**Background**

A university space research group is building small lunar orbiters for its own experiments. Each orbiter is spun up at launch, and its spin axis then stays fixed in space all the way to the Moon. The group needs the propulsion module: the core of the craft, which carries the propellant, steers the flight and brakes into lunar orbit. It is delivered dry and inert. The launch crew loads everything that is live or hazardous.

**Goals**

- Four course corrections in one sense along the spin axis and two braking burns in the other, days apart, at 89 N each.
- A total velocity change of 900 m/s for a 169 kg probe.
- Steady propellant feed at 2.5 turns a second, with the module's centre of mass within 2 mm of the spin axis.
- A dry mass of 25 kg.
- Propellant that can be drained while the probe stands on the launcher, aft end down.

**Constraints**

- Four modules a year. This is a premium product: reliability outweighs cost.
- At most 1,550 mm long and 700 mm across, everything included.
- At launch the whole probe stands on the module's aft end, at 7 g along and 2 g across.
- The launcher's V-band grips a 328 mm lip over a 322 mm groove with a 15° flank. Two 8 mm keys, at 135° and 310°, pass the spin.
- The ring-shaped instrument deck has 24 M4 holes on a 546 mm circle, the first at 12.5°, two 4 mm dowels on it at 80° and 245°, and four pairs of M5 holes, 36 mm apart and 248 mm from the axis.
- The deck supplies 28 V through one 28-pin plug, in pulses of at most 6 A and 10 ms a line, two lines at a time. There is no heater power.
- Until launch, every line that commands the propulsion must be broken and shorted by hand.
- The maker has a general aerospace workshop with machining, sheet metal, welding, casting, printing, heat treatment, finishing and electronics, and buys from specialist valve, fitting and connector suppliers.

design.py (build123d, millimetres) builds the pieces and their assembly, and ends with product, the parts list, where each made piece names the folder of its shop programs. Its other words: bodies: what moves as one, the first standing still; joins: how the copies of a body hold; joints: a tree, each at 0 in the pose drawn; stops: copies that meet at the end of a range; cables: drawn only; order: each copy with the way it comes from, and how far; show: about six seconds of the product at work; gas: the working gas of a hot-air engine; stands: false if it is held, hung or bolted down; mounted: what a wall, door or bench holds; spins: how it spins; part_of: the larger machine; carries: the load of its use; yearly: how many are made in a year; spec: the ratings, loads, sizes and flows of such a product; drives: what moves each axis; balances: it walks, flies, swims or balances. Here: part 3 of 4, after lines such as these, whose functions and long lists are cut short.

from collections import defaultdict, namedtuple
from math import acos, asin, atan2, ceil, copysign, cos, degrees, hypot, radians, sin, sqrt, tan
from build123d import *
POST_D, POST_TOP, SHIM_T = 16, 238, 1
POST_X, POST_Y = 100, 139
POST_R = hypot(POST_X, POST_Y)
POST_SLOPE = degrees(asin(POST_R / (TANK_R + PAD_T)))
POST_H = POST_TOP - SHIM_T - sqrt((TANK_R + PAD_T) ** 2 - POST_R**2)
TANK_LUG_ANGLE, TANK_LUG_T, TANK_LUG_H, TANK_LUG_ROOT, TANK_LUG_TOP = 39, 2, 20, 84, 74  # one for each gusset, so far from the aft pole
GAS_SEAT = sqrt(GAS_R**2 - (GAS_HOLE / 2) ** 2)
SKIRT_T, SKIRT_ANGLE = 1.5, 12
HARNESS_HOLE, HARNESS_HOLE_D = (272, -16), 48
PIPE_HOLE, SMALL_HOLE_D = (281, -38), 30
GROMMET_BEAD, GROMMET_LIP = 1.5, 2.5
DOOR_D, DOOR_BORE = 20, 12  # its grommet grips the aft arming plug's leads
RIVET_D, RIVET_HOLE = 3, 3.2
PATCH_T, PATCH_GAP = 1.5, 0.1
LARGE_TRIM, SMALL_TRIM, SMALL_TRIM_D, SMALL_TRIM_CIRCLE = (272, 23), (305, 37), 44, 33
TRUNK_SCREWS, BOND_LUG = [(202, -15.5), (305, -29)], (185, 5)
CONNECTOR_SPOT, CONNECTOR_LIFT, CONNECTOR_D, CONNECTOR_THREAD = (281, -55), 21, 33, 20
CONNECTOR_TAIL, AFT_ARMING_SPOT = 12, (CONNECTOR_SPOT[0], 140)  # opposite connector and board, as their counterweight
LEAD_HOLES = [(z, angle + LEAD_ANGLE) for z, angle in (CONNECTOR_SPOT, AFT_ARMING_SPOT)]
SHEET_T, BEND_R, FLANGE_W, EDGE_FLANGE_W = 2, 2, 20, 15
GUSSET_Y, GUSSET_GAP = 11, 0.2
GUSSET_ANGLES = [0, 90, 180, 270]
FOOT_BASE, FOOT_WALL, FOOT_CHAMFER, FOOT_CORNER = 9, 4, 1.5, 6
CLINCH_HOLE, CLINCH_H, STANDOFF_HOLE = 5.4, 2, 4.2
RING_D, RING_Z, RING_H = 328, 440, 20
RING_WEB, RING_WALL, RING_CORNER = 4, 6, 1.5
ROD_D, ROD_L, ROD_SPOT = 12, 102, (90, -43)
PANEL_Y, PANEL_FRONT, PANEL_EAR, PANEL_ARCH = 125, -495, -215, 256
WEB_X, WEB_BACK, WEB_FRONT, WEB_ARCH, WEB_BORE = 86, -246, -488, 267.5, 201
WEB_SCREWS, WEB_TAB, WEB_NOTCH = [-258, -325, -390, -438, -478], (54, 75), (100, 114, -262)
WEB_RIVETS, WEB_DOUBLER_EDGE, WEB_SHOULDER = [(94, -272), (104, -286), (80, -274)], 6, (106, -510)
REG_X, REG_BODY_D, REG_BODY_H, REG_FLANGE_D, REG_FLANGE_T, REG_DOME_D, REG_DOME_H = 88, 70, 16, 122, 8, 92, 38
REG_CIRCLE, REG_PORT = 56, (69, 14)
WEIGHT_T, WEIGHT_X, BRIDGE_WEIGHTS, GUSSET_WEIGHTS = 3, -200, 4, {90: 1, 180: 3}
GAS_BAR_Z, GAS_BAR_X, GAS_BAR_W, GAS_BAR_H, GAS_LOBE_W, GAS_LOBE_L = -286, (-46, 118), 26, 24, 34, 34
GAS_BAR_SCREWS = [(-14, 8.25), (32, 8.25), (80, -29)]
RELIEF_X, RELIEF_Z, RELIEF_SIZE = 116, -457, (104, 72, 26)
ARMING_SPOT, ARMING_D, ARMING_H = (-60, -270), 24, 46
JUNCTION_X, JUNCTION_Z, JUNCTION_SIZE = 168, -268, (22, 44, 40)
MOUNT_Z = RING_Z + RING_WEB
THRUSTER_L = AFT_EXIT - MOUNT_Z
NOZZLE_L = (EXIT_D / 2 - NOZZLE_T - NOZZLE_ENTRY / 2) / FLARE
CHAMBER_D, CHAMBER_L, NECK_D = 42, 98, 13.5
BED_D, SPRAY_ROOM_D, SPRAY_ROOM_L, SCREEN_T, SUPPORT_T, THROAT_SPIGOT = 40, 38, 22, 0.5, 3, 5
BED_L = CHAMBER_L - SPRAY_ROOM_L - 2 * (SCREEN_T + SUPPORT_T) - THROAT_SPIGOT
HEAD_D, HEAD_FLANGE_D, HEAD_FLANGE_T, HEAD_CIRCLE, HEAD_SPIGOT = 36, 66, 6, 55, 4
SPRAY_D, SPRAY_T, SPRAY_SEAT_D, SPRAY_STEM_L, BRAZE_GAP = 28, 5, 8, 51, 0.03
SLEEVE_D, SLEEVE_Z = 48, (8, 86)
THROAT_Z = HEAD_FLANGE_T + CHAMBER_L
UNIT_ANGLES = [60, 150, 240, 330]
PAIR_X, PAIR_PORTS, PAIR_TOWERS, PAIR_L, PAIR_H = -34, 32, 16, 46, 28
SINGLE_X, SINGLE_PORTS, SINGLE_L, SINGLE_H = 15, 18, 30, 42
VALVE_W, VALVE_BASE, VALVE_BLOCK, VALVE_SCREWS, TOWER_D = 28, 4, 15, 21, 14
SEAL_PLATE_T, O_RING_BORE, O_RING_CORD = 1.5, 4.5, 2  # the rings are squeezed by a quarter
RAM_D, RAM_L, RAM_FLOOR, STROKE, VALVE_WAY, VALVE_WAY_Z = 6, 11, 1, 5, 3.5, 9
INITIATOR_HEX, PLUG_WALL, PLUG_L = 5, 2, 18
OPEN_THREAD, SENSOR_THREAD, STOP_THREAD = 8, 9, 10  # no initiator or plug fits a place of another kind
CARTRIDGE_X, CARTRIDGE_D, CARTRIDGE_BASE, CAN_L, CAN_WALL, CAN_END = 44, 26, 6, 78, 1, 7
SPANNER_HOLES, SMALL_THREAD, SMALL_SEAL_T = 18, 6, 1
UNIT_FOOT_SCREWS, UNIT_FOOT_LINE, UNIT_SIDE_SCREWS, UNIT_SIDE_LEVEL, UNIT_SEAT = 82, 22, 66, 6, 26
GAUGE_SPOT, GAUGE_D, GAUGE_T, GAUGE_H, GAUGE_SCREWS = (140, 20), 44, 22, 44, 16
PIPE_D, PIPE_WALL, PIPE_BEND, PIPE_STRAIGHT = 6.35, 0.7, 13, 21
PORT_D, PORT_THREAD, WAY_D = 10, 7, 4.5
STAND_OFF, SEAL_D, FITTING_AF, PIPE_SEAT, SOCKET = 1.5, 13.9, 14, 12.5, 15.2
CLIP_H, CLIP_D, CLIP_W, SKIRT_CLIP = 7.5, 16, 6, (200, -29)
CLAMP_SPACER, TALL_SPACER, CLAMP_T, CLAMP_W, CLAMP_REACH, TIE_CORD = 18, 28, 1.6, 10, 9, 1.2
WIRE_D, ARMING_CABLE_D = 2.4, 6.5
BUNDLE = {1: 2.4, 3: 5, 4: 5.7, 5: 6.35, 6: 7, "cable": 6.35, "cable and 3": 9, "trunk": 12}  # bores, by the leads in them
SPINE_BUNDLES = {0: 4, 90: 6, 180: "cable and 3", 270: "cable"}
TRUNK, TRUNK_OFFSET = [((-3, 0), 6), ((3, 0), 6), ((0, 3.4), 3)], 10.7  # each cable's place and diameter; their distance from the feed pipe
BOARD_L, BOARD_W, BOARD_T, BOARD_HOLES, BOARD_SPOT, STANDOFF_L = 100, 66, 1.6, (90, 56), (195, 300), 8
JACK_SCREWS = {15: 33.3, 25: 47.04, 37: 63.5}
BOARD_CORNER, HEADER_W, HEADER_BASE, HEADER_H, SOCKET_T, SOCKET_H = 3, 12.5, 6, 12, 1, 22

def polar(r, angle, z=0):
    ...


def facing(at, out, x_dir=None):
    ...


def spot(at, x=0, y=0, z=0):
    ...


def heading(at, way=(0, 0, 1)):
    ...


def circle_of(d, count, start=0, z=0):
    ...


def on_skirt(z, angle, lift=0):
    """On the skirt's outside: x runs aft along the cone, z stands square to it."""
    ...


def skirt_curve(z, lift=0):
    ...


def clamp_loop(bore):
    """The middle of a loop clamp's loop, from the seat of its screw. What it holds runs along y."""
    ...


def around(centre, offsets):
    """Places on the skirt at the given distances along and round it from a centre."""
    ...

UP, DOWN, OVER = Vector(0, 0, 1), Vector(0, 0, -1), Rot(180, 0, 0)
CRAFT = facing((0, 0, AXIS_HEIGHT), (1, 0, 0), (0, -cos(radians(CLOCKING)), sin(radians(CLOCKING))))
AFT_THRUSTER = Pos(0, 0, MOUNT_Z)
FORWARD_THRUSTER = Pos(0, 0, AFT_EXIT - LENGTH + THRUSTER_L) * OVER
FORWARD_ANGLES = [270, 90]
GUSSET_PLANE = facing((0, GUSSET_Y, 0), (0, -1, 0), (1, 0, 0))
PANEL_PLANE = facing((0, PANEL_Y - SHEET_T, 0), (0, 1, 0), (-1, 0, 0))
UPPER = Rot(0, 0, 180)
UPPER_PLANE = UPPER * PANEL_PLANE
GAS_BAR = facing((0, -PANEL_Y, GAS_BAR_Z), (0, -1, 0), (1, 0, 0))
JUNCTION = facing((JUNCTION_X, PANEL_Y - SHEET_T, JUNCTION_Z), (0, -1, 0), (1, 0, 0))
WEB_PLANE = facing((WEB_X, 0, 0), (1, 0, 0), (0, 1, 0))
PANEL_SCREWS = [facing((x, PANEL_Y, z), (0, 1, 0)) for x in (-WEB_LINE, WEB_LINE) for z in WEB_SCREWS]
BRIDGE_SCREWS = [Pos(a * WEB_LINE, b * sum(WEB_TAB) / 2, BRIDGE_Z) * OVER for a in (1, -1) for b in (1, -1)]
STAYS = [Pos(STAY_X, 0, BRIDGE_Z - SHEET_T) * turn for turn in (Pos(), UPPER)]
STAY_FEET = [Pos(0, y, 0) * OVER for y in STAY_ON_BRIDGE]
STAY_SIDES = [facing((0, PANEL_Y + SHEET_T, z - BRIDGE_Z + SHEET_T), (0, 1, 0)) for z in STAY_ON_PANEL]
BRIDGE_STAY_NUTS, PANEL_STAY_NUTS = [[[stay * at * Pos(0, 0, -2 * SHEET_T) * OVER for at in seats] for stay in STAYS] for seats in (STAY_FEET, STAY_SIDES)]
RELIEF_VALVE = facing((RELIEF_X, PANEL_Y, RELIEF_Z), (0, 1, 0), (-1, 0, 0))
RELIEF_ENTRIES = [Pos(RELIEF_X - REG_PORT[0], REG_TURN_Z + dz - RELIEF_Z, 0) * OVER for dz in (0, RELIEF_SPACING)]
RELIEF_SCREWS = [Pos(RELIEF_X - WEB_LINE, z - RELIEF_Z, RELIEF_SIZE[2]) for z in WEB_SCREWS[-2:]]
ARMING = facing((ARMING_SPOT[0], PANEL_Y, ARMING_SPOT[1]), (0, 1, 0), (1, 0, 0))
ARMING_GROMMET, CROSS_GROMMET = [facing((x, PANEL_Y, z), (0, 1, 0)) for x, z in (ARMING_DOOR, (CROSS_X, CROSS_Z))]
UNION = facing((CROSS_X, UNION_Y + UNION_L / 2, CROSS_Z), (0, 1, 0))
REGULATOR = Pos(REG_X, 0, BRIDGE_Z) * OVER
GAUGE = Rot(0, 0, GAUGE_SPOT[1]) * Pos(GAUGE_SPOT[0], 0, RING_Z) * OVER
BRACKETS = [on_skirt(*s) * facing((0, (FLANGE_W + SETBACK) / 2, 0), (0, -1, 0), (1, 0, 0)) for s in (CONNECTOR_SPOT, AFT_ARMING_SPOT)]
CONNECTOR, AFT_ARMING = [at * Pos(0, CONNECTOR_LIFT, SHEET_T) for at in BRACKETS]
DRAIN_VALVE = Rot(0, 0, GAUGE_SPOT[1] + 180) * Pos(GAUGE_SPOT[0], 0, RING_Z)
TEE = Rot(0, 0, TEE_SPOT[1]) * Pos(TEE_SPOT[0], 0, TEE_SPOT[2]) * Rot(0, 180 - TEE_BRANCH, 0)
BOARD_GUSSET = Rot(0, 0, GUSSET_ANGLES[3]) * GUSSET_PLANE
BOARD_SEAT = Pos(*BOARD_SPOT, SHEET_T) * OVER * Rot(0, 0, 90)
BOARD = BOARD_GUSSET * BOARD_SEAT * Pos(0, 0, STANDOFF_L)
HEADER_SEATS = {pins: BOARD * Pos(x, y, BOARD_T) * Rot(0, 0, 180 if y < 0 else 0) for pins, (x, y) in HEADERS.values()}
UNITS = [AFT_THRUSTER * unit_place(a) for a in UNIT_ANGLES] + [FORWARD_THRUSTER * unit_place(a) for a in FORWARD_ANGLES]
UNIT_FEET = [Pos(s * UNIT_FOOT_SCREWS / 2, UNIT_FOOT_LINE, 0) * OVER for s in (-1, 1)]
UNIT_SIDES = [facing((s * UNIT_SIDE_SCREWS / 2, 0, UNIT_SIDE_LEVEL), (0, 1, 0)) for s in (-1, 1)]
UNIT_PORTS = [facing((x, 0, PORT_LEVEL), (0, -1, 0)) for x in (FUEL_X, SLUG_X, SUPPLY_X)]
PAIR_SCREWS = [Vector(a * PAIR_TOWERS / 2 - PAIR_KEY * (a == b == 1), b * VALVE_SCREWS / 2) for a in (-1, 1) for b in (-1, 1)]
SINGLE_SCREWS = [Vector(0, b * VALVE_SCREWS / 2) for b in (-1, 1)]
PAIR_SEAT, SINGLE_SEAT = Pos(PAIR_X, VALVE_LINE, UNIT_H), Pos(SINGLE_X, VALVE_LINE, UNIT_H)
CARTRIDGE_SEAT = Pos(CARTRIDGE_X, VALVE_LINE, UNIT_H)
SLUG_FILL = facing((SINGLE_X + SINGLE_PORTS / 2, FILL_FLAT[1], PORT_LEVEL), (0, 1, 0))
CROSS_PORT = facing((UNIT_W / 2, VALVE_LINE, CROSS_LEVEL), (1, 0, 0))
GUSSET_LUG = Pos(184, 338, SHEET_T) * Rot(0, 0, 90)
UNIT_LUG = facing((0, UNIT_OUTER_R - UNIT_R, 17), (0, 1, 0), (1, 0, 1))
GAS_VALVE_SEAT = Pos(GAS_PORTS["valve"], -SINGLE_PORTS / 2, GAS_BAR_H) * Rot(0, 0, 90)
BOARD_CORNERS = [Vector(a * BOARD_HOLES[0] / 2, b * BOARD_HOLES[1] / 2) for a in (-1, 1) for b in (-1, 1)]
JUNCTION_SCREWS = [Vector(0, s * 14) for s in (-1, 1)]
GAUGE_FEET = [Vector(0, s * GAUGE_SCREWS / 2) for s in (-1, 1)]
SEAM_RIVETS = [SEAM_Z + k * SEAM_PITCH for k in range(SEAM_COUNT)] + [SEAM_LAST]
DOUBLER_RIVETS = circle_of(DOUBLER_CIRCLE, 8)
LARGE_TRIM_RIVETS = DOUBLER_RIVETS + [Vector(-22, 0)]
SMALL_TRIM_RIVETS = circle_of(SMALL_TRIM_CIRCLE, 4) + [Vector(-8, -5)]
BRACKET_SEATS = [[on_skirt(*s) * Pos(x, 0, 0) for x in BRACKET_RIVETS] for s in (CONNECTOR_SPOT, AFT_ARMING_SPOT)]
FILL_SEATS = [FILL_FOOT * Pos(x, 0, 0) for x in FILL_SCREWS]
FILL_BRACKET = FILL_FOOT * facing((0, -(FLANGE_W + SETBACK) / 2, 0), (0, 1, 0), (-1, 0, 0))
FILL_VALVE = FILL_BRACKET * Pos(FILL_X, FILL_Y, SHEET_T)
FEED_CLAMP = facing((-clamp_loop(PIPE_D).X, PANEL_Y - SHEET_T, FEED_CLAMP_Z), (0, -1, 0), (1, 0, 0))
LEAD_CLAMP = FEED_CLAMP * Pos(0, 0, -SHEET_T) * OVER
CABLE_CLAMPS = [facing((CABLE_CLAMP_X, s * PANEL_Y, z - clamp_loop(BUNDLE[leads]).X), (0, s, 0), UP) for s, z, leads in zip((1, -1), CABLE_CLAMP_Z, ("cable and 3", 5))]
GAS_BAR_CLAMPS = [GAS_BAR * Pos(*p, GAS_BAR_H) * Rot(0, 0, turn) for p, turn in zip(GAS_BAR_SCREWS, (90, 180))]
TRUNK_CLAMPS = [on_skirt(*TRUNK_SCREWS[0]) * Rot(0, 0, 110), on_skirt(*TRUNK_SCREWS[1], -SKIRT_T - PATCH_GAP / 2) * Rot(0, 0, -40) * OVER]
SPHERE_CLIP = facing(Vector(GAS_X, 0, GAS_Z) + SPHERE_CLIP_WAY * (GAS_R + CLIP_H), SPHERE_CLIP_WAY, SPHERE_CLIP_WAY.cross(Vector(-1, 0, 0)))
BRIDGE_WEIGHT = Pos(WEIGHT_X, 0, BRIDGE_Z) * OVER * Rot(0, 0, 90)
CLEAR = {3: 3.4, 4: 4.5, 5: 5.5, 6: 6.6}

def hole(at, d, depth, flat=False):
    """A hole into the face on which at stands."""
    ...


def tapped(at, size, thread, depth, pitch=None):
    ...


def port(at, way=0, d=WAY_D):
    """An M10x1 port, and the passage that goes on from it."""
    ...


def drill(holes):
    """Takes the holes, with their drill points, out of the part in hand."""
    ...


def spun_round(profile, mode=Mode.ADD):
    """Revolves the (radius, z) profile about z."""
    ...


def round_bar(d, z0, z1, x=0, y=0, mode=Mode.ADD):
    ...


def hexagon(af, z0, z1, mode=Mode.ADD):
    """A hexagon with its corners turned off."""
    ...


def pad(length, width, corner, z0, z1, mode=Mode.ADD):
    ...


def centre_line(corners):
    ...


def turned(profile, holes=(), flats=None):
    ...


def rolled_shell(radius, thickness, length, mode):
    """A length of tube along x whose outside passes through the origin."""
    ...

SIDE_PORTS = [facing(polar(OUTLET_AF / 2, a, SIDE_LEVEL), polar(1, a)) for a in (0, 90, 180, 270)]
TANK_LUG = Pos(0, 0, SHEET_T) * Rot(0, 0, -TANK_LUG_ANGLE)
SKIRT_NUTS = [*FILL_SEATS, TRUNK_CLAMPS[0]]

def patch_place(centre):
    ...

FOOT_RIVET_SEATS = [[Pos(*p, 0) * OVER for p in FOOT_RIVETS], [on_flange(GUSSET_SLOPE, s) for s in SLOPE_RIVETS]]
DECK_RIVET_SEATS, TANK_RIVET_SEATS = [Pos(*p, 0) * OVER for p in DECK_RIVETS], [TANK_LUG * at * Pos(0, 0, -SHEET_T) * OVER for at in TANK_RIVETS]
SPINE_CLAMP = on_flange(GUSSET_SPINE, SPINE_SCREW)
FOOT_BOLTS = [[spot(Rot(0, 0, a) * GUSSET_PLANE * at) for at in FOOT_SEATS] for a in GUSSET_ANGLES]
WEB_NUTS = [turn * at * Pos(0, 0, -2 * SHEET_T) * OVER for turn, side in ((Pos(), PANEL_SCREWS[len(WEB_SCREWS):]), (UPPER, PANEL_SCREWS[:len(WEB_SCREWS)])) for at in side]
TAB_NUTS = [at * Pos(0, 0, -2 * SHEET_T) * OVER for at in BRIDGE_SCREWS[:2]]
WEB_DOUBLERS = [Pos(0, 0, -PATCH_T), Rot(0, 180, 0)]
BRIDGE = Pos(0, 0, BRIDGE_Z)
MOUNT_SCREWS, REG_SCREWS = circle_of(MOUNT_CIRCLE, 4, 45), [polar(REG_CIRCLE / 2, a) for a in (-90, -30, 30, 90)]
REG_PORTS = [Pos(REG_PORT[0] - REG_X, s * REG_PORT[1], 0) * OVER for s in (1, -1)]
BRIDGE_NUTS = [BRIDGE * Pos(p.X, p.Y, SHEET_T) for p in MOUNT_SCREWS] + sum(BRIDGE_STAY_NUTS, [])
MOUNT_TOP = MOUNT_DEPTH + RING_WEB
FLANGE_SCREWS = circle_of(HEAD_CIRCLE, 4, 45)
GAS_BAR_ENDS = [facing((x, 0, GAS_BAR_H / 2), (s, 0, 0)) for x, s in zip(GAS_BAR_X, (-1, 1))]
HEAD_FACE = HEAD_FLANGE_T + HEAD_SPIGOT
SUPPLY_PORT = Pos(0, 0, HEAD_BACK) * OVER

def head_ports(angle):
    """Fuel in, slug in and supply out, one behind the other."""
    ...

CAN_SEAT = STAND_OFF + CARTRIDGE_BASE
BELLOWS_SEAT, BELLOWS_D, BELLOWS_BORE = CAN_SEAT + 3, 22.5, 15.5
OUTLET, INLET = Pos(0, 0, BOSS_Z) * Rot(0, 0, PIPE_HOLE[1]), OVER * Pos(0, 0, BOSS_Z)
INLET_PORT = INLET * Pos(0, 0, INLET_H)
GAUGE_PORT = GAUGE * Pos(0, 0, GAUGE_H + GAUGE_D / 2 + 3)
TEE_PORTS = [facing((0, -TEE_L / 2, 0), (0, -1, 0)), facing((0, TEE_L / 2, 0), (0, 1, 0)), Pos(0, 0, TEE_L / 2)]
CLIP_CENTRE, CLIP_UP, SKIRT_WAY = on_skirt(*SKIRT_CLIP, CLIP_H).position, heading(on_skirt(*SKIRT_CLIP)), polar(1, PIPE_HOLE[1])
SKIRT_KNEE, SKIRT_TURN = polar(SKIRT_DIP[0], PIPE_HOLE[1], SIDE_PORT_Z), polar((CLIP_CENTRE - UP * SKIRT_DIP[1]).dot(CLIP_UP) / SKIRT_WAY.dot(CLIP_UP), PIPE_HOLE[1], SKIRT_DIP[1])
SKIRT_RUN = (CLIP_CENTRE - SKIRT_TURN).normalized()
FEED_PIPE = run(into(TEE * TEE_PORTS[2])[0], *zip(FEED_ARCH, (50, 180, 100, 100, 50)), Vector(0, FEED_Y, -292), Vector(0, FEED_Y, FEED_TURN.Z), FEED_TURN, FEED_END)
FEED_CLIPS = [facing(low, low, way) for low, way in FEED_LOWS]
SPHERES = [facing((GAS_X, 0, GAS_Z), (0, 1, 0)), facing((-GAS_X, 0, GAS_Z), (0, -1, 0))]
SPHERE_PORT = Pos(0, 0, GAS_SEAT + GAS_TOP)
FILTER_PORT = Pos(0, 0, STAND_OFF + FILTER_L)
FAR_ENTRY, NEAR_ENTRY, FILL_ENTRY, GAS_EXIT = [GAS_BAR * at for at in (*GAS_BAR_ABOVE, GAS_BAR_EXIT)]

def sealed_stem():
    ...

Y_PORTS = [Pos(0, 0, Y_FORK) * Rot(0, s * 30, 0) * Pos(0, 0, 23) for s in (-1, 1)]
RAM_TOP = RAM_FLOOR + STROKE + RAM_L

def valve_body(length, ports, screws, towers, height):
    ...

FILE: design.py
def make_single_valve():
    return valve_body(SINGLE_L, SINGLE_PORTS, SINGLE_SCREWS, [(0, OPEN_THREAD)], SINGLE_H)


def ram(window):
    with BuildPart() as part:
        round_bar(RAM_D, RAM_TOP - RAM_L, RAM_TOP)
        with Locations((0, 0, window)):
            Cylinder(VALVE_WAY / 2, 2 * RAM_D, rotation=(0, 90, 0), mode=Mode.SUBTRACT)
    return part.part


def make_opening_ram():
    """Its window drops into the passage."""
    return ram(VALVE_WAY_Z + STROKE)


def make_closing_ram():
    """Its window drops out of the passage."""
    return ram(VALVE_WAY_Z)


def receptacle(at, size):
    """A keyed socket with a coupling thread of 0.75 pitch."""
    with Locations(at * Pos(0, 0, 4)):
        Cylinder(size / 2, 8)
    with Locations(at * Pos(0, 0, 6)):
        Cylinder(2.8, 4, mode=Mode.SUBTRACT)
    with Locations(at * Pos(2.6, 0, 6)):
        Box(1, 1, 4)


INITIATOR_SOCKET = Pos(0, 0, INITIATOR_HEX)
GAS_GAUGE_SOCKET = Pos(0, 0, 40)
FUEL_GAUGE_SOCKET = facing((-GAUGE_T / 2, 0, GAUGE_H), (-1, 0, 0))


def make_initiator(size):
    with BuildPart() as part:
        round_bar(size, -6, 0)
        hexagon(12, 0, INITIATOR_HEX)
        receptacle(INITIATOR_SOCKET, size)
    return part.part


def make_lead_plug(size):
    r = size / 2
    return turned([(r, 1), (r + PLUG_WALL, 1), (r + PLUG_WALL, 9), (4.5, 9), (4.5, PLUG_L - 4), (2.5, PLUG_L), (0, PLUG_L), (0, 8), (r, 8)])


ELBOW_ENTRY = facing((10, 0, 11.5), (1, 0, 0))


def make_elbow_plug():
    r = OPEN_THREAD / 2
    with BuildPart() as part:
        spun_round([(r, 1), (r + PLUG_WALL, 1), (r + PLUG_WALL, 8.5), (4.5, 8.5), (4.5, 14), (3.5, 15), (0, 15), (0, 8), (r, 8)])
        with Locations(ELBOW_ENTRY * Pos(0, 0, -5)):
            Cylinder(2.3, 10)
    return part.part


def make_gas_transducer():
    with BuildPart() as part:
        sealed_stem()
        hexagon(19, STAND_OFF, 9)
        round_bar(20, 9, GAS_GAUGE_SOCKET.position.Z)
        receptacle(GAS_GAUGE_SOCKET, SENSOR_THREAD)
    return part.part


def make_fuel_transducer():
    top = GAUGE_H + GAUGE_D / 2 + 3
    with BuildPart() as part:
        with Locations((0, 0, GAUGE_H)):
            Cylinder(GAUGE_D / 2, GAUGE_T, rotation=(0, 90, 0))
        fillet(part.edges().filter_by(GeomType.CIRCLE), 3)
        with Locations((GAUGE_T / 2, 0, GAUGE_H)):
            Cylinder(9, 6, rotation=(0, 90, 0))
        pad(14, GAUGE_SCREWS + 10, 3, 0, GAUGE_H - 12)
        round_bar(15, GAUGE_H, top)
        receptacle(FUEL_GAUGE_SOCKET, SENSOR_THREAD)
        drill(port(Pos(0, 0, top)) + [tapped(Pos(p) * OVER, 4, 10, 11) for p in GAUGE_FEET])
    return part.part


REG_TOP, DOME_BRIM = REG_BODY_H + REG_FLANGE_T, 2
DOME_SCREWS = circle_of((REG_FLANGE_D + REG_DOME_D) / 2 - 1, 10, z=DOME_BRIM)


def make_regulator_body():
    with BuildPart() as part:
        round_bar(REG_BODY_D, 0, REG_BODY_H)
        round_bar(REG_FLANGE_D, REG_BODY_H, REG_TOP)
        chamfer(part.edges().filter_by(GeomType.CIRCLE).group_by(SortBy.RADIUS)[-1], 1.5)
        drill([hole(Pos(p.X, p.Y, REG_TOP), 4, REG_FLANGE_T, flat=True) for p in DOME_SCREWS])
        round_bar(REG_CIRCLE, REG_BODY_H - 2, REG_BODY_H + 4, mode=Mode.SUBTRACT)
        drill([h for at in REG_PORTS for h in port(at, REG_BODY_H)] + [tapped(Pos(p) * OVER, 4, 10, 11) for p in REG_SCREWS])
    return part.part


def make_regulator_dome():
    r = REG_DOME_D / 2
    with BuildPart() as part:
        round_bar(REG_FLANGE_D - 5, 0, DOME_BRIM)
        drill([hole(Pos(p), CLEAR[4], DOME_BRIM) for p in DOME_SCREWS])
        for wall, mode in ((0, Mode.ADD), (1.5, Mode.SUBTRACT)):
            with BuildSketch(Plane.XZ) as section:
                Polygon((0, 0), (r - wall, 0), (r - wall, 16 - wall / 2), (17 - wall / 2, REG_DOME_H - wall), (0, REG_DOME_H - wall), align=None)
                fillet(section.vertices().filter_by(lambda v: v.X > 1 and v.Y > 1), 16 - wall)
            revolve(axis=Axis.Z, mode=mode)
    return part.part


def make_relief_valve():
    """Check valve, relief valve and a hand vent for fuelling in one block, between regulator and tank."""
    length, width, height = RELIEF_SIZE
    with BuildPart() as part:
        pad(length, width, 10, 0, height)
        chamfer(part.edges().group_by(Axis.Z)[-1], 5)
        for x, y, d, top in ((-32, -12, 32, 48), (-20, 20, 24, 64)):
            round_bar(d, height - 6, top - 8, x, y)
            round_bar(d - 8, top - 8, top, x, y)
        with Locations((40, -3, 16)):
            Box(12, 34, 6, mode=Mode.SUBTRACT)
        drill([h for at in RELIEF_ENTRIES for h in port(at, 17)] + [hole(at, CLEAR[4], height) for at in RELIEF_SCREWS])
    return part.part


def make_arming_plug():
    """Every initiator's line runs through one of these. The safe cap breaks each line and shorts its initiator; the launch crew changes it for the flight cap."""
    with BuildPart() as part:
        round_bar(CONNECTOR_THREAD, -CONNECTOR_TAIL, 0)
        hexagon(ARMING_D + 1, 0, 6)
        round_bar(ARMING_D - 4, 6, ARMING_H - 18)
        round_bar(ARMING_D, ARMING_H - 18, ARMING_H)
        chamfer(part.edges().sort_by(Axis.Z)[-1], 3)
    return part.part


def make_bellows():
    inner, outer, folds = BELLOWS_BORE / 2, BELLOWS_D / 2, [3 + 1.5 * k for k in range(33)]
    inside = [(inner, 0)] + [(outer - 0.7 if k % 2 else inner, z) for k, z in enumerate(folds)]
    outside = [(r + 0.7, z) for r, z in inside]
    return turned(inside + [(0, folds[-1]), (0, folds[-1] + 1), (inner + 0.7, folds[-1] + 1)] + outside[::-1])


def grommet(centre, d, bore=None):
    radius = skirt_curve(centre[0])
    with BuildPart() as groove:
        rolled_shell(radius + 0.1, SKIRT_T + 0.2, d, Mode.ADD)
        round_bar(d, -d, d, mode=Mode.SUBTRACT)
    with BuildPart() as part:
        rolled_shell(radius + GROMMET_BEAD, SKIRT_T + 2 * GROMMET_BEAD, d, Mode.ADD)
        round_bar(d + 2 * GROMMET_LIP, -d, d, mode=Mode.INTERSECT)
        round_bar(bore or d - 2 * GROMMET_BEAD, -d, d, mode=Mode.SUBTRACT)
        with Locations((0, 0, 0.1 - GROMMET_BEAD)):
            add(groove.part, mode=Mode.SUBTRACT)
    return part.part


def make_harness_grommet():
    return grommet(HARNESS_HOLE, HARNESS_HOLE_D)


def make_small_grommet():
    return grommet(PIPE_HOLE, SMALL_HOLE_D)


def make_door_grommet():
    return grommet(LEAD_HOLES[1], DOOR_D, DOOR_BORE)


def make_panel_grommet(d):
    """Slit to go round a pipe or a cable, which it grips."""
    bore, groove, lip, low = PIPE_D / 2, d / 2, d / 2 + GROMMET_BEAD, -SHEET_T - GROMMET_BEAD
    return turned([(bore, low), (lip, low), (lip, -SHEET_T), (groove, -SHEET_T), (groove, 0), (lip, 0), (lip, GROMMET_BEAD), (bore, GROMMET_BEAD)])


def make_loop_clamp(bore):
    loop = clamp_loop(bore)
    with BuildPart() as part:
        with BuildSketch(Plane.XZ):
            with Locations((-CLAMP_W / 2, 0)):
                Rectangle(loop.X + CLAMP_W / 2, CLAMP_T, align=Align.MIN)
            with Locations((loop.X, loop.Z)):
                Circle(bore / 2 + CLAMP_T - 0.2)
                Circle(bore / 2, mode=Mode.SUBTRACT)
        extrude(amount=CLAMP_W / 2, both=True)
        round_bar(CLEAR[4], 0, CLAMP_T, mode=Mode.SUBTRACT)
    return part.part


def make_bonded_clip():
    """The pipe runs along x through the origin."""
    with BuildPart() as part:
        round_bar(CLIP_D, -CLIP_H, 1.5 - CLIP_H)
        with Locations((0, 0, -CLIP_H / 2)):
            Box(CLIP_W, 4, CLIP_H)
        Cylinder(PIPE_D / 2 + 1.2, CLIP_W, rotation=(0, 90, 0))
        Cylinder(PIPE_D / 2, CLIP_W, rotation=(0, 90, 0), mode=Mode.SUBTRACT)
    return part.part


def make_ring(bore, d, length):
    return turned([(bore / 2, 0), (d / 2, 0), (d / 2, length), (bore / 2, length)])


def make_o_ring():
    with BuildPart() as part:
        Torus((O_RING_BORE + O_RING_CORD) / 2, O_RING_CORD / 2)
    return part.part


def make_heat_sleeve():
    """Keeps the forward chamber's glow from the regulator and the mount"""
    with BuildPart() as part:
        round_bar(SLEEVE_D, *SLEEVE_Z)
        round_bar(SLEEVE_D + 1.5, SLEEVE_Z[0] + 6, SLEEVE_Z[0] + 14)
        round_bar(CHAMBER_D, *SLEEVE_Z, mode=Mode.SUBTRACT)
    return part.part


def make_lock_nut():
    with BuildPart() as part:
        hexagon(7, 0, 3.2)
        round_bar(6.8, 3.2, 5)
        round_bar(4, 0, 5, mode=Mode.SUBTRACT)
    return part.part


LUG_T, LUG_REACH = 1.5, 12


def make_bonding_lug():
    with BuildPart() as part:
        pad(12, 9, 4, 0, LUG_T)
        with Locations((LUG_REACH - 4, 0, 2.5)):
            Cylinder(2.5, 8, rotation=(0, 90, 0))
        round_bar(RIVET_HOLE, 0, LUG_T, mode=Mode.SUBTRACT)
    return part.part


def make_connector():
    r = CONNECTOR_D / 2
    with BuildPart() as part:
        spun_round([(0, -CONNECTOR_TAIL), (CONNECTOR_THREAD / 2, -CONNECTOR_TAIL), (CONNECTOR_THREAD / 2, 0), (r, 0), (r, 9), (r - 1.5, 10.5), (r - 4, 10.5),
                    (r - 4, 15), (r - 5.5, 16.5), (0, 16.5)])
        with Locations((0, r + 5, 5)):
            Cylinder(4, 18, rotation=(90, 0, 0))
    return part.part

def make_junction():
    with BuildPart() as part:
        Box(*JUNCTION_SIZE, align=(Align.CENTER, Align.CENTER, Align.MIN))
        fillet(part.edges().filter_by(Axis.X).group_by(Axis.Z)[-1], 4)
        drill([tapped(Pos(p) * OVER, 4, 10, 11) for p in JUNCTION_SCREWS])
    return part.part


def jack_screws(pins):
    return [Vector(s * JACK_SCREWS[pins] / 2, 0) for s in (-1, 1)]


def d_shell(pins, grown, z0, z1, mode=Mode.ADD):
    with BuildSketch(Plane.XY.offset(z0)) as section:
        Trapezoid(JACK_SCREWS[pins] - 8.2 + 2 * grown, 7.9 + 2 * grown, 80)
        fillet(section.vertices(), 2 + grown)
    extrude(section.sketch, z1 - z0, mode=mode)


def make_header(pins):
    with BuildPart() as part:
        pad(JACK_SCREWS[pins] + 6, HEADER_W, 1, 0, HEADER_BASE)
        d_shell(pins, 0, HEADER_BASE, HEADER_H)
        for p in jack_screws(pins):
            round_bar(5.5, HEADER_BASE, HEADER_H, p.X)
        drill([tapped(Pos(p.X, 0, HEADER_H), 3, 7, 8) for p in jack_screws(pins)])
    return part.part


def make_socket(pins):
    with BuildPart() as part:
        d_shell(pins, 0.6, HEADER_BASE + 0.5, SOCKET_H)
        d_shell(pins, 0.1, HEADER_BASE, HEADER_H, Mode.SUBTRACT)
        pad(JACK_SCREWS[pins] + 6, HEADER_W, 1, HEADER_H, HEADER_H + SOCKET_T)
        for p in jack_screws(pins):
            round_bar(CLEAR[3], HEADER_H, SOCKET_H, p.X, mode=Mode.SUBTRACT)
    return part.part


def make_lacing_tie():
    """Round the feed pipe and the trunk beside it."""
    with BuildPart() as part:
        for grown, mode in ((PIPE_D / 2 + TIE_CORD, Mode.ADD), (PIPE_D / 2, Mode.SUBTRACT)):
            with BuildSketch():
                Polygon((0, 0), (-TRUNK_OFFSET, 1.7), (-TRUNK_OFFSET - 2.8, 0), align=None)
                offset(amount=grown)
            extrude(amount=TIE_CORD, both=True, mode=mode)
    return part.part


def make_spot_tie(bore):
    """Two turns of cord, knotted round a bundle."""
    with BuildPart() as part:
        round_bar(bore + 2 * TIE_CORD, -TIE_CORD, TIE_CORD)
        round_bar(bore, -TIE_CORD, TIE_CORD, mode=Mode.SUBTRACT)
    return part.part


def socket_screw(d, length):
    with BuildPart() as part:
        spun_round([(0, -length), (0.39 * d, -length), (d / 2, 0.12 * d - length), (d / 2, 0), (HEAD_SIZE[d] / 2, 0), (HEAD_SIZE[d] / 2, 0.9 * d), (HEAD_SIZE[d] / 2 - 0.1 * d, d), (0, d)])
        hexagon(KEY_SIZE[d], 0.45 * d, d, Mode.SUBTRACT)
    return part.part


HEAD_SIZE, KEY_SIZE = {3: 5.5, 4: 7, 5: 8.5, 6: 10}, {3: 2.5, 4: 3, 5: 4, 6: 5}


def make_rivet(grip, d=RIVET_D):
    r, head, height = d / 2, 0.875 * d, 0.6 * d
    with BuildPart() as part:
        with BuildSketch(Plane.XZ):
            with BuildLine():
                Polyline((head, 0), (r, 0), (r, -grip), (head, -grip))
                RadiusArc((head, -grip), (0, -grip - height), 0.95 * d)
                Line((0, -grip - height), (0, height))
                RadiusArc((0, height), (head, 0), 0.95 * d)
            make_face()
        revolve(axis=Axis.Z)
    return part.part


def make_clinch_nut():
    return turned([(2, -0.9), (CLINCH_HOLE / 2, -0.9), (CLINCH_HOLE / 2, 0), (3.95, 0), (3.95, CLINCH_H), (2, CLINCH_H)])


def make_standoff():
    return turned([(1.5, 0), (STANDOFF_HOLE / 2, 0), (STANDOFF_HOLE / 2, STANDOFF_L), (1.5, STANDOFF_L)])


def make_thin_nut(d):
    with BuildPart() as part:
        hexagon(1.5 * d, 0, d / 2)
        round_bar(d, 0, d / 2, mode=Mode.SUBTRACT)
    return part.part


# ---------------------------------------------------------------- putting it together

COPIES, JOINS, ORDER, RAMS, PLUGS = defaultdict(list), [], [], {}, {}


def world(point):
    return [round(v, 3) for v in spot(CRAFT, *point)]


def toward(way):
    return [round(v, 5) for v in heading(CRAFT, tuple(way))]


def copy_of(piece, at):
    COPIES[piece].append(CRAFT * at)
    return f"{piece}-{len(COPIES[piece])}"


def fit(steps, piece, at, travel, way=None, **joined):
    """Puts one copy in, from along its own z unless another way is given, and notes what it is joined to."""
    name = copy_of(piece, at)
    steps.append({"put": [name], "from": toward(way or heading(at)), "travel": travel})
    JOINS.extend([name, other, how] for how, others in joined.items() for other in ([others] if isinstance(others, str) else others))
    return name


def fit_all(steps, piece, places, travel):
    names = [copy_of(piece, at) for at in places]
    steps.append({"put": names, "from": toward(heading(places[0])), "travel": travel})
    return names


def fit_group(steps, name, inner, way, travel):
    steps += [{"group": name, "steps": inner}, {"put": ["@" + name], "from": toward(way), "travel": travel}]


def lead_in(steps, *moves):
    """The last copy comes in by several straight moves, given from its place outward."""
    steps[-1] = {"put": steps[-1]["put"], "path": [toward(m) for m in moves]}


def screws(steps, d, length, places):
    return fit_all(steps, f"Screw M{d}x{length}", places, length + 2)


def clinch(steps, sheet, places):
    JOINS.extend([nut, sheet, "press"] for nut in fit_all(steps, "Clinch nut", places, 3))


def fitting(steps, at, piece="Tube fitting"):
    return fit(steps, piece, at, PORT_THREAD + 2)


def shims(places):
    """Peeled until the forward thruster lies on the spin axis."""
    fit_all(ORDER, "Post shim", [at * Pos(0, 0, POST_TOP - SHIM_T) for at in places], 10)


def weights(steps, seat, count):
    for k in range(count):
        fit(steps, "Balance weight", seat * Pos(0, 0, k * WEIGHT_T), 10)
    screws(steps, 4, min(n for n in (12, 16, 20, 25, 30) if n >= SHEET_T + count * WEIGHT_T + 6), [seat * Pos(c.X, c.Y, -SHEET_T) * OVER for c in BOARD_CORNERS])
    fit_all(steps, "Lock nut", [seat * Pos(c.X, c.Y, count * WEIGHT_T) for c in BOARD_CORNERS], 10)


def cable_clamp(steps, at, leads, spacer=0, screw=8):
    """A loop clamp of the bundle's size, on the sheet or on a spacer."""
    if spacer:
        fit(steps, "Tall spacer" if spacer == TALL_SPACER else "Clamp spacer", at, 10)
    fit(steps, f"Cable clamp {BUNDLE[leads]:g}", at * Pos(0, 0, spacer), 10)
    if screw:
        screws(steps, 4, screw, [at * Pos(0, 0, spacer + CLAMP_T)])


def bulkhead(steps, piece, at):
    fit(steps, piece, at, CONNECTOR_TAIL + 3)
    fit(steps, "Connector nut", at * Pos(0, 0, -SHEET_T) * OVER, CONNECTOR_TAIL + 3)


def crimp(tube, *fittings):
    JOINS.extend([tube, f, "crimp"] for f in fittings)


def plug(steps, name, piece, at):
    fit(steps, piece, at, 10)
    PLUGS[name] = at * (ELBOW_ENTRY if piece == "Elbow plug" else Pos(0, 0, PLUG_L))


def clip_on(steps, tube, *clips):
    steps.append({"put": [fit([], piece, at, 0, clamp=tube, glue=seats) for piece, at, *seats in clips], "along": tube})


PAIR_VALVE = ("Pair seal plate", "Fuel O-ring", "Valve pair", PAIR_PORTS, PAIR_H, PAIR_SCREWS)
SINGLE_VALVE = ("Single seal plate", "Slug and gas O-ring", "Single valve", SINGLE_PORTS, SINGLE_H, SINGLE_SCREWS)


def valve(steps, seat, plate, ring, body, ports, height, holes, rams):
    """A one-shot valve on its two O-rings, with an initiator and a plug over each ram."""
    fit(steps, plate, seat, 5)
    fit_all(steps, ring, [seat * Pos(s * ports / 2, 0, SEAL_PLATE_T / 2) for s in (-1, 1)], 5)
    at = seat * Pos(0, 0, SEAL_PLATE_T)
    case = fit(steps, body, at, 10)
    for joint, (piece, x) in rams.items():
        RAMS[joint] = (case, copy_of(piece, at * Pos(x, 0, 0)), at * Pos(x, 0, VALVE_WAY_Z))
        steps[-1]["put"].append(RAMS[joint][1])
    screws(steps, 3, 10, [at * Pos(p.X, p.Y, VALVE_BASE) for p in holes])
    for joint, (piece, x) in rams.items():
        initiator, lead = ("Stop initiator", "Stop plug") if piece == "Stop ram" else ("Initiator", "Elbow plug" if joint == "gas" else "Lead plug")
        fit(steps, initiator, at * Pos(x, 0, height), 8)
        plug(steps, joint, lead, at * Pos(x, 0, height) * INITIATOR_SOCKET)


def valve_unit(steps, burn, tubes):
    at, unit, cartridge = UNITS[burn - 1], [], []
    fit(unit, "Unit manifold", at, 10)
    for tube, p in zip(tubes, UNIT_PORTS):
        crimp(tube, fitting(unit, at * p))
    fit(unit, "Slug fill valve", at * SLUG_FILL, SMALL_THREAD + 4)
    fit(unit, "Cross plug", at * CROSS_PORT, SMALL_THREAD + 2)
    valve(unit, at * PAIR_SEAT, *PAIR_VALVE, {f"start {burn}": ("Start ram", PAIR_TOWERS / 2), f"stop {burn}": ("Stop ram", -PAIR_TOWERS / 2)})
    valve(unit, at * SINGLE_SEAT, *SINGLE_VALVE, {f"slug {burn}": ("Single ram", 0)})
    seat = at * CARTRIDGE_SEAT
    fit(unit, "Crush ring", seat, 5)
    base = fit(cartridge, "Cartridge base", seat, 10)
    fit(cartridge, "Bellows", seat * Pos(0, 0, BELLOWS_SEAT), 5, weld=base)
    fit(cartridge, "Cartridge can", seat * Pos(0, 0, CAN_SEAT), CAN_L, weld=base)
    fit(cartridge, "Slug fill valve", seat * Pos(0, 0, CAN_SEAT + CAN_L), SMALL_THREAD + 2)
    fit_group(unit, f"cartridge {burn}", cartridge, heading(at), 70)
    fit_group(steps, f"valve unit {burn}", unit, heading(at, (0, 1, 0)), 80)


def thruster(steps, name, head, at, sleeve=False):
    """The chamber is loaded from the throat's end and welded shut."""
    inner, brazed, shell, outlet = [], [], [], []
    injector = fit(brazed, head, at, 10)
    fit(brazed, "Spray insert", at * Pos(0, 0, HEAD_FACE), SPRAY_STEM_L + 2, braze=injector)
    fit_group(inner, name + " head", brazed, heading(at), 10)
    chamber = fit(shell, "Chamber", at * Pos(0, 0, HEAD_FLANGE_T), 10, weld=injector)
    bed = at * Pos(0, 0, HEAD_FLANGE_T + SPRAY_ROOM_L + SUPPORT_T + SCREEN_T)
    fit(shell, "Bed support", bed * Pos(0, 0, -SCREEN_T - SUPPORT_T), CHAMBER_L, weld=chamber)  # tacked to its ledge from the injector's end
    fit_group(inner, name + " chamber", shell, heading(at), 10)
    fit(inner, "Bed screen", bed * Pos(0, 0, -SCREEN_T), CHAMBER_L)
    fit(inner, "Catalyst bed", bed, CHAMBER_L)
    fit(inner, "Bed screen", bed * Pos(0, 0, BED_L), CHAMBER_L)
    if sleeve:
        fit(inner, "Heat sleeve", at, CHAMBER_L, clamp=chamber)
    throat = fit(outlet, "Throat", at * Pos(0, 0, THROAT_Z), 8, weld=chamber)
    fit(outlet, "Bed support", bed * Pos(0, 0, BED_L + SCREEN_T), 8, -heading(at), weld=throat)
    fit(outlet, "Nozzle", at * Pos(0, 0, THRUSTER_L - NOZZLE_L), 8, weld=throat)
    fit_group(inner, name + " outlet", outlet, heading(at), 15)
    fit_group(steps, name, inner, heading(at), 140)
    screws(steps, 4, 10, [at * Pos(p.X, p.Y, -RING_WEB) * OVER for p in FLANGE_SCREWS])
    return fitting(steps, at * SUPPLY_PORT)


def unit_pipes(steps, at):
    """Check valves keep each burn's fuel and slug out of the other units' pipes."""
    ends = [fitting(steps, at * p, piece) for p, piece in zip(head_ports(0), ("Check fitting", "Check fitting", "Tube fitting"))]
    return [fit(steps, piece, at, 20, heading(at, (1, 0, 0)), crimp=end) for piece, end in zip(("Fuel pipe", "Slug pipe", "Supply pipe"), ends)]


def post(steps, half, turn):
    seat = fit(steps, "Post pad", turn * Rot(0, POST_SLOPE, 0), 10, weld=half)
    fit(steps, "Tank post", turn * Pos(POST_R, 0, POST_TOP - SHIM_T - POST_H), 60, weld=seat)


def build_tank():
    """Every joint is a TIG weld under argon. A jig plate on the polar boss holds each half's four lugs, or pads and posts, while they are welded."""
    aft, forward = [], []
    back = fit(aft, "Tank half", Pos(), 10)
    outlet = fit(aft, "Outlet boss", OUTLET, 10, weld=back)
    ring = fit(aft, "Girth ring", Pos(), 20, DOWN, weld=back)
    fit(aft, "Pick-up tube", Pos(), 300, DOWN, weld=[outlet, ring])
    for angle in GUSSET_ANGLES:
        fit(aft, "Tank lug", Rot(0, 0, angle) * GUSSET_PLANE * TANK_LUG, 30, UP, weld=back)
    front = fit(forward, "Tank half", OVER, 10, weld=back)
    fit(forward, "Inlet boss", INLET, 10, weld=front)
    for x, y in ((a * POST_X, b * POST_Y) for a in (1, -1) for b in (1, -1)):
        post(forward, front, OVER * Rot(0, 0, degrees(atan2(y, x))))
    ORDER.extend(aft)
    fit_group(ORDER, "forward tank half", forward, DOWN, 30)
    return [fitting(ORDER, at) for at in (INLET_PORT, *(OUTLET * p for p in SIDE_PORTS))]


GRIPS = {"Gusset rivet": SKIRT_T + GUSSET_GAP + SHEET_T, "Plate rivet": SKIRT_T + PATCH_GAP + PATCH_T, "Bracket rivet": SKIRT_T + SHEET_T, "Lug rivet": SKIRT_T + LUG_T}
FOOT_GRIP, TANK_GRIP = SHEET_T + FOOT_WALL, SHEET_T + TANK_LUG_T


def build_skirt():
    """A jig holds the gussets' feet square to the tank's axis while the lip's bond cures; the lugs are then drilled off the gussets."""
    steps = []
    skirt = fit(steps, "Skirt", Pos(), 10)
    for at in SKIRT_NUTS:
        clinch(steps, skirt, [at * Pos(0, 0, -SKIRT_T) * OVER])
    for piece, centre, rivets in (("Doubler", HARNESS_HOLE, DOUBLER_RIVETS), ("Large trim plate", LARGE_TRIM, LARGE_TRIM_RIVETS), ("Small trim plate", SMALL_TRIM, SMALL_TRIM_RIVETS)):
        fit(steps, piece, patch_place(centre), 20, -heading(patch_place(centre)))
        for at in around(centre, rivets):
            fit(steps, "Plate rivet", at, 8)
    for bracket, seats in zip(BRACKETS, BRACKET_SEATS):
        fit(steps, "Connector bracket", bracket, 20, heading(seats[0]))
        fit_all(steps, "Bracket rivet", [at * Pos(0, 0, SHEET_T) for at in seats], 8)
    fit(steps, "Bonding lug", on_skirt(*BOND_LUG), 10)
    fit(steps, "Lug rivet", on_skirt(*BOND_LUG, LUG_T), 8)
    cable_clamp(steps, TRUNK_CLAMPS[0], "trunk")
    screws(steps, 4, 30, [on_skirt(*TRUNK_SCREWS[1])])
    cable_clamp(steps, TRUNK_CLAMPS[1], "trunk", CLAMP_SPACER, screw=None)
    fit(steps, "Lock nut", TRUNK_CLAMPS[1] * Pos(0, 0, CLAMP_SPACER + CLAMP_T), 10)
    for angle in GUSSET_ANGLES:
        turn, inner = Rot(0, 0, angle), []
        gusset = fit(inner, "Gusset", turn * GUSSET_PLANE, 10)
        clinch(inner, gusset, [behind(turn * GUSSET_PLANE * SPINE_CLAMP)])
        fit(inner, "Foot doubler", turn * GUSSET_PLANE * Pos(0, 0, -SHEET_T), 10, -heading(turn * GUSSET_PLANE), glue=gusset)  # epoxy, on bare metal
        fit(inner, "Gusset foot", turn * GUSSET_PLANE, 40)
        fit(inner, "Deck fitting", turn * GUSSET_PLANE, 40)
        fit_all(inner, "Long foot rivet", [turn * GUSSET_PLANE * at * Pos(0, 0, SHEET_T) for at in FOOT_RIVET_SEATS[0]], 10)
        for seats in (FOOT_RIVET_SEATS[1], DECK_RIVET_SEATS):
            fit_all(inner, "Foot rivet", [turn * GUSSET_PLANE * at for at in seats], 10)
        cable_clamp(inner, turn * GUSSET_PLANE * SPINE_CLAMP, SPINE_BUNDLES[angle])
        if angle in GUSSET_WEIGHTS:
            weights(inner, turn * GUSSET_PLANE * BOARD_SEAT * Pos(0, 0, SHEET_T), GUSSET_WEIGHTS[angle])
        if angle == GUSSET_ANGLES[0]:
            fit(inner, "Bonding lug", GUSSET_PLANE * GUSSET_LUG, 10)
            fit(inner, "Bracket rivet", GUSSET_PLANE * GUSSET_LUG * Pos(0, 0, LUG_T), 8)
        if angle == GUSSET_ANGLES[3]:
            JOINS.extend([s, gusset, "press"] for s in fit_all(inner, "Standoff", [BOARD_GUSSET * BOARD_SEAT * Pos(c) for c in BOARD_CORNERS], 10))
            card = []
            board = fit(card, "Firing board", BOARD, 10)
            for pins, at in HEADER_SEATS.items():
                fit(card, f"Header {pins}", at, 10, solder=board)
            fit_group(inner, "firing board", card, heading(BOARD), 20)
            screws(inner, 3, 6, [BOARD * Pos(c.X, c.Y, BOARD_T) for c in BOARD_CORNERS])
            for pins, at in HEADER_SEATS.items():
                fit(inner, f"Socket {pins}", at, 10)
                screws(inner, 3, 6, [at * Pos(p.X, 0, HEADER_H + SOCKET_T) for p in jack_screws(pins)])
        fit_group(steps, f"gusset {angle}", inner, UP, 170)
        fit_all(steps, "Gusset rivet", [on_skirt(z, angle) for z in SEAM_RIVETS], 8)
    bulkhead(steps, "Connector", CONNECTOR)
    bulkhead(steps, "Arming plug", AFT_ARMING)
    for piece, centre in (("Harness grommet", HARNESS_HOLE), ("Small grommet", PIPE_HOLE), ("Small grommet", LEAD_HOLES[0]), ("Door grommet", LEAD_HOLES[1])):
        fit(steps, piece, on_skirt(*centre, GROMMET_BEAD), 10, snap=skirt)
    ORDER.append({"put": [fit([], "Lip bond", Pos(), 0, glue=["Tank half-1", skirt])], "in_place": "poured"})  # elastic polyurethane, on masked and primed bands
    fit_group(ORDER, "skirt", steps, UP, 170)
    for angle in GUSSET_ANGLES:
        fit_all(ORDER, "Tank rivet", [Rot(0, 0, angle) * GUSSET_PLANE * at for at in TANK_RIVET_SEATS], 10)


def build_end_ring(*ends):
    tubes = []
    for piece, end, at in zip(("Drain pipe", "Link pipe", "Sense pipe"), reversed(ends), reversed(SIDE_PORTS)):
        tubes.append(fit(ORDER, piece, Pos(), 0, crimp=end))
        lead_in(ORDER, heading(OUTLET * at) * (SOCKET + 2), UP * 200)
    drain, link, sense = tubes
    steps = []
    fit(steps, "End ring", Pos(0, 0, RING_Z), 10)
    fit(steps, "Rod", Pos(*ROD_SPOT, MOUNT_Z), 20)
    screws(steps, 6, 12, [Pos(*ROD_SPOT, RING_Z) * OVER])
    crimp(link, thruster(steps, "aft thruster", "Aft injector", AFT_THRUSTER * Rot(0, 0, UNIT_ANGLES[0])))
    for burn, angle in enumerate(UNIT_ANGLES, 1):
        valve_unit(steps, burn, unit_pipes(steps, AFT_THRUSTER * Rot(0, 0, angle)))
        screws(steps, 4, 12, [UNITS[burn - 1] * f * Pos(0, 0, RING_WEB) for f in UNIT_FEET])
    fit(steps, "Bonding lug", UNITS[3] * UNIT_LUG, 10)
    screws(steps, 3, 6, [UNITS[3] * UNIT_LUG * Pos(0, 0, LUG_T)])
    fit(steps, "Fuel transducer", GAUGE, 90)
    screws(steps, 4, 12, [GAUGE * Pos(p.X, p.Y, -RING_WEB) * OVER for p in GAUGE_FEET])
    crimp(sense, fitting(steps, GAUGE_PORT))
    plug(steps, "fuel pressure", "Sensor plug", GAUGE * FUEL_GAUGE_SOCKET)
    crimp(drain, fit(steps, "Drain valve", DRAIN_VALVE * OVER, RING_H + 2))
    fit(steps, "Drain nut", DRAIN_VALVE * Pos(0, 0, RING_WEB), RING_H)
    fit_group(ORDER, "end ring", steps, UP, 110)
    screws(ORDER, 5, 12, [Pos(p.X, p.Y, MOUNT_Z) for foot in FOOT_BOLTS for p in foot])


def build_feed_line(side):
    first, tee = [], []
    tube = fit(first, "Skirt pipe", Pos(), 10, crimp=side)
    clip_on(first, tube, ("Bonded clip", facing(CLIP_CENTRE, CLIP_UP, SKIRT_RUN), "Skirt-1"))
    fit_group(ORDER, "skirt line", first, SKIRT_WAY, 0)
    lead_in(ORDER, SKIRT_WAY * (SOCKET + 2), (SKIRT_TURN - SKIRT_KNEE) * 1.4)
    fit(tee, "Fuel tee", TEE, 10)
    ends = [fitting(tee, TEE * p) for p in TEE_PORTS]
    crimp(tube, ends[0])
    fit_group(ORDER, "tee", tee, heading(TEE, (0, 1, 0)), 200)
    fill = fit(ORDER, "Fill pipe", Pos(), 200, heading(TEE, (0, 1, 0)), crimp=ends[1])
    stand = []
    fit(stand, "Fill bracket", FILL_BRACKET, 10)
    crimp(fill, fit(stand, "Fuel fill valve", FILL_VALVE, 25))
    fit(stand, "Fill valve nut", behind(FILL_VALVE), 25)
    fit_group(ORDER, "fill valve", stand, -heading(FILL_VALVE), 150)
    screws(ORDER, 4, 8, [at * Pos(0, 0, SHEET_T) for at in FILL_SEATS])
    line = []
    feed = fit(line, "Feed pipe", Pos(), 10, crimp=ends[2])
    bonded = [("Bonded clip", at, "Tank half-1" if at.position.Z > 0 else "Tank half-2") for at in FEED_CLIPS]  # epoxy, on a masked spot
    clip_on(line, feed, ("Pipe clamp", FEED_CLAMP * Pos(0, 0, CLAMP_SPACER)), *bonded)
    fit_group(ORDER, "feed line", line, UP, 0)
    lead_in(ORDER, heading(TEE) * (SOCKET + 2), Vector(0, 350, 0))
    return feed


def behind(at):
    return at * Pos(0, 0, -SHEET_T) * OVER


def unit_nuts(burn):
    return [behind(UNITS[burn - 1] * at) for at in UNIT_SIDES]


def gas_sphere(steps, name, at):
    """Hardened under argon, without oil. Its sealing faces are then ground; it is proved at 180 bar, flushed, dried in vacuum and kept capped under dry nitrogen."""
    sphere, other = [], []
    first = fit(sphere, "Sphere half", at, 10)
    fit(sphere, "Sphere boss", at * Pos(0, 0, GAS_SEAT), 10, weld=first)
    fit(sphere, "Sphere ring", at, 10, -heading(at), weld=first)
    second = fit(other, "Sphere half", at * OVER, 10, weld=first)
    fit(other, "Sphere boss", at * OVER * Pos(0, 0, GAS_SEAT), 10, weld=second)
    fit_group(sphere, name + " second half", other, -heading(at), 10)
    fit_group(steps, name, sphere, (0, -1, 0), 60)


def cross_web(steps, name, turn):
    """It comes down between the spheres, and is slid outward over one of them."""
    inner, plane = [], turn * WEB_PLANE
    web = fit(inner, "Cross web", plane, 10)
    for nuts in (WEB_NUTS[:len(WEB_SCREWS)], WEB_NUTS[len(WEB_SCREWS):], TAB_NUTS):
        clinch(inner, web, [turn * at for at in nuts])
    for at, s in zip(WEB_DOUBLERS, (1, -1)):
        fit(inner, "Web doubler", plane * at, 10, -heading(plane))
        fit_all(inner, "Bracket rivet", [plane * Pos(s * x, y, SHEET_T) for x, y in WEB_RIVETS], 8)
    fit_group(steps, name, inner, UP, 0)
    lead_in(steps, heading(plane) * -WEB_X + Vector(0, -20, 0), Vector(0, -260, 0))


def build_frame():
    """Panels, spheres and cross webs are screwed together on the bench, and go onto the posts before anything stands over their feet."""
    steps, upper = [], []
    panel = fit(steps, "Lower panel", PANEL_PLANE, 10)
    clinch(steps, panel, unit_nuts(5) + PANEL_STAY_NUTS[0] + [behind(CABLE_CLAMPS[0])])
    fit(steps, "Junction", JUNCTION, 20)
    screws(steps, 4, 10, [behind(JUNCTION * Pos(p)) for p in JUNCTION_SCREWS])
    fit(steps, "Cable grommet", ARMING_GROMMET, 10, snap=panel)
    for k, at in enumerate(SPHERES, 1):
        gas_sphere(steps, f"sphere {k}", at)
    for k, turn in enumerate((Pos(), UPPER), 1):
        cross_web(steps, f"cross web {k}", turn)
    screws(steps, 4, 8, PANEL_SCREWS[:-len(RELIEF_SCREWS)])
    bulkhead(steps, "Arming plug", ARMING)
    panel = fit(upper, "Upper panel", UPPER_PLANE, 10)
    clinch(upper, panel, unit_nuts(6) + PANEL_STAY_NUTS[1] + [behind(GAS_BAR * Pos(*p)) for p in GAS_BAR_SCREWS] + [behind(CABLE_CLAMPS[1])])
    fit_group(steps, "upper panel", upper, (0, -1, 0), 60)
    screws(steps, 4, 8, [UPPER * at for at in PANEL_SCREWS])
    filters = []
    for at in SPHERES:
        for pole in (at, at * OVER):
            fit(steps, "Thin nut", pole * Pos(0, 0, PANEL_Y), 15)
        fit(steps, "Port plug", at * OVER * SPHERE_PORT, 10)
        fit(steps, "Gas filter", at * SPHERE_PORT, 10)
        filters.append(fitting(steps, at * SPHERE_PORT * FILTER_PORT))
    shims([OVER * Pos(a * POST_X, b * POST_Y, 0) for a in (1, -1) for b in (1, -1)])
    fit_group(ORDER, "frame", steps, DOWN, 0)
    lead_in(ORDER, DOWN * 8, Vector(6, 0, 0), DOWN * 250)
    screws(ORDER, 6, 10, [Pos(a * POST_X, b * POST_Y, -POST_TOP - SHEET_T) * OVER for a in (1, -1) for b in (1, -1)])
    cable_clamp(ORDER, CABLE_CLAMPS[0], "cable and 3", CLAMP_SPACER, 25)
    cable_clamp(ORDER, CABLE_CLAMPS[1], 5, TALL_SPACER, 35)
    fit(ORDER, "Bonded clip", SPHERE_CLIP, 60, (1, 0, 0), glue="Sphere half-2")
    fit(ORDER, "Clamp spacer", FEED_CLAMP, 40, DOWN)
    cable_clamp(ORDER, LEAD_CLAMP, 3, screw=30)
    fit(ORDER, "Lock nut", FEED_CLAMP * Pos(0, 0, CLAMP_SPACER + CLAMP_T), 10)
    return filters


def build_gas_manifold():
    bar = []
    fit(bar, "Gas manifold", GAS_BAR, 10)
    fit(bar, "Gas filter", GAS_EXIT, 10)  # catches what the filling and the gas valve's firing leave, before the regulator's seat
    ends = [fitting(bar, at) for at in (GAS_EXIT * FILTER_PORT, NEAR_ENTRY, FAR_ENTRY)]
    fork = FILL_ENTRY * Rot(0, 0, 90)
    fit(bar, "Y fitting", fork, 10)
    for at in Y_PORTS:
        fit(bar, "Gas fill valve", fork * at, 10)
    fit(bar, "Port plug", GAS_BAR * GAS_BAR_ENDS[1], 10)
    fit(bar, "Gas transducer", GAS_BAR * GAS_BAR_ENDS[0], 10)
    plug(bar, "gas pressure", "Sensor plug", GAS_BAR * GAS_BAR_ENDS[0] * GAS_GAUGE_SOCKET)
    valve(bar, GAS_BAR * GAS_VALVE_SEAT, *SINGLE_VALVE, {"gas": ("Single ram", 0)})
    fit_group(ORDER, "gas manifold", bar, (0, -1, 0), 100)
    for at, leads in zip(GAS_BAR_CLAMPS, (1, 3)):
        cable_clamp(ORDER, at, leads, screw=30)
    screws(ORDER, 4, 30, [GAS_BAR * Pos(*GAS_BAR_SCREWS[2], GAS_BAR_H)])
    return ends

def build_bridge(feed, supply):
    """The feed nut is made up through the panels' windows, with a spanner from each side, and the units' nuts through the gaps beside the bridge."""
    top, regulator = [], []
    bridge = fit(top, "Bridge", BRIDGE, 10)
    clinch(top, bridge, BRIDGE_NUTS)
    fit(top, "Thruster mount", FORWARD_THRUSTER, 60)
    screws(top, 4, 8, [FORWARD_THRUSTER * Pos(p.X, p.Y, MOUNT_TOP) for p in MOUNT_SCREWS])
    crimp(feed, thruster(top, "forward thruster", "Forward injector", FORWARD_THRUSTER * Rot(0, 0, FORWARD_ANGLES[0]), sleeve=True))
    fit(regulator, "Regulator body", REGULATOR, 10)
    fit(regulator, "Regulator dome", REGULATOR * Pos(0, 0, REG_TOP), 10)
    screws(regulator, 4, 10, [REGULATOR * Pos(0, 0, REG_TOP) * Pos(p) for p in DOME_SCREWS])
    fit_group(top, "regulator", regulator, (1, 0, 0), 120)
    screws(top, 4, 10, [behind(REGULATOR * Pos(p)) for p in REG_SCREWS])
    weights(top, BRIDGE_WEIGHT, BRIDGE_WEIGHTS)
    tubes = [unit_pipes(top, FORWARD_THRUSTER * Rot(0, 0, angle)) for angle in FORWARD_ANGLES]
    ends = [fitting(top, REGULATOR * at) for at in REG_PORTS]
    high, regulated = [fit(top, piece, Pos(), 200, UP, crimp=end) for piece, end in zip(("High pressure pipe", "Regulated pipe"), ends)]
    crimp(high, supply)
    fit_group(ORDER, "bridge", top, DOWN, 220)
    screws(ORDER, 4, 8, BRIDGE_SCREWS)
    for stay in STAYS:
        fit(ORDER, "Bridge stay", stay, 80, DOWN)
        for seats in (STAY_FEET, STAY_SIDES):
            screws(ORDER, 4, 8, [stay * at for at in seats])
    for burn, three in enumerate(tubes, 5):
        valve_unit(ORDER, burn, three)
        screws(ORDER, 4, 30, [UNITS[burn - 1] * at * Pos(0, 0, UNIT_SEAT) for at in UNIT_SIDES])
    return regulated


def build_gas_supply(filters, near, far, regulated, low):
    relief = []
    fit(relief, "Relief valve", RELIEF_VALVE, 10)
    for tube, at in zip((regulated, low), RELIEF_ENTRIES):
        crimp(tube, fitting(relief, RELIEF_VALVE * at))
    fit_group(ORDER, "relief valve", relief, (0, 1, 0), 80)
    screws(ORDER, 4, 35, [RELIEF_VALVE * at for at in RELIEF_SCREWS])
    cross = fit(ORDER, "Cross pipe", Pos(), 360, (0, -1, 0), crimp=near)
    fit(ORDER, "Pipe grommet", CROSS_GROMMET, 30, snap="Lower panel-1")
    union = fit(ORDER, "Union", UNION, 30)
    crimp(cross, union)
    fit(ORDER, "Near gas pipe", Pos(), 120, (0, 1, 0), crimp=[filters[0], union])
    fit(ORDER, "Far gas pipe", Pos(), 120, (0, -1, 0), crimp=[filters[1], far])


def build():
    inlet, feed_side, *aft_sides = build_tank()
    build_skirt()
    low = fit(ORDER, "Low pressure pipe", Pos(), 60, DOWN, crimp=inlet)
    feed = build_feed_line(feed_side)
    build_end_ring(*aft_sides)
    filters = build_frame()
    supply, near, far = build_gas_manifold()
    build_gas_supply(filters, near, far, build_bridge(feed, supply), low)
    return [*aft_leads(), *trunk(feed), *lower_leads(), *upper_leads(), *short_cables()]


# ---------------------------------------------------------------- harness
# A bundle is a row of gates, each looking along it, and every lead keeps its own lane through them.

FEED_LINE, TIES = centre_line(FEED_PIPE), [73, 85, 230, 330]


def gate(at, way, up=UP):
    return facing(at, way, Vector(up).cross(Vector(way)))


def in_clamp(at, leads, way, spacer=0, up=UP):
    """The gate in a clamp's loop, passed as nearly as can be the given way."""
    axis = heading(at, (0, 1, 0))
    return gate(spot(at * Pos(0, 0, spacer), *clamp_loop(BUNDLE[leads])), axis if axis.dot(Vector(way)) > 0 else -axis, up)


def swing(at, radius, angle):
    """The gates of a bend from this one: toward its x, or away from it if the radius is negative."""
    count = ceil(angle / 45)
    return [at * Pos(radius, 0, 0) * Rot(0, copysign(angle, radius) * k / count, 0) * Pos(-radius, 0, 0) for k in range(count + 1)]


def tied(at, leads):
    ORDER.append({"put": [copy_of(f"Spot tie {BUNDLE[leads]:g}", at)], "in_place": "tied"})
    return at


def lane(place, *gates):
    return [at * Pos(*place) for at in gates]


def packed(count, angle):
    """A lead's lane in a round bundle of its like."""
    return polar(WIRE_D / 2 / sin(radians(180 / count)), angle)
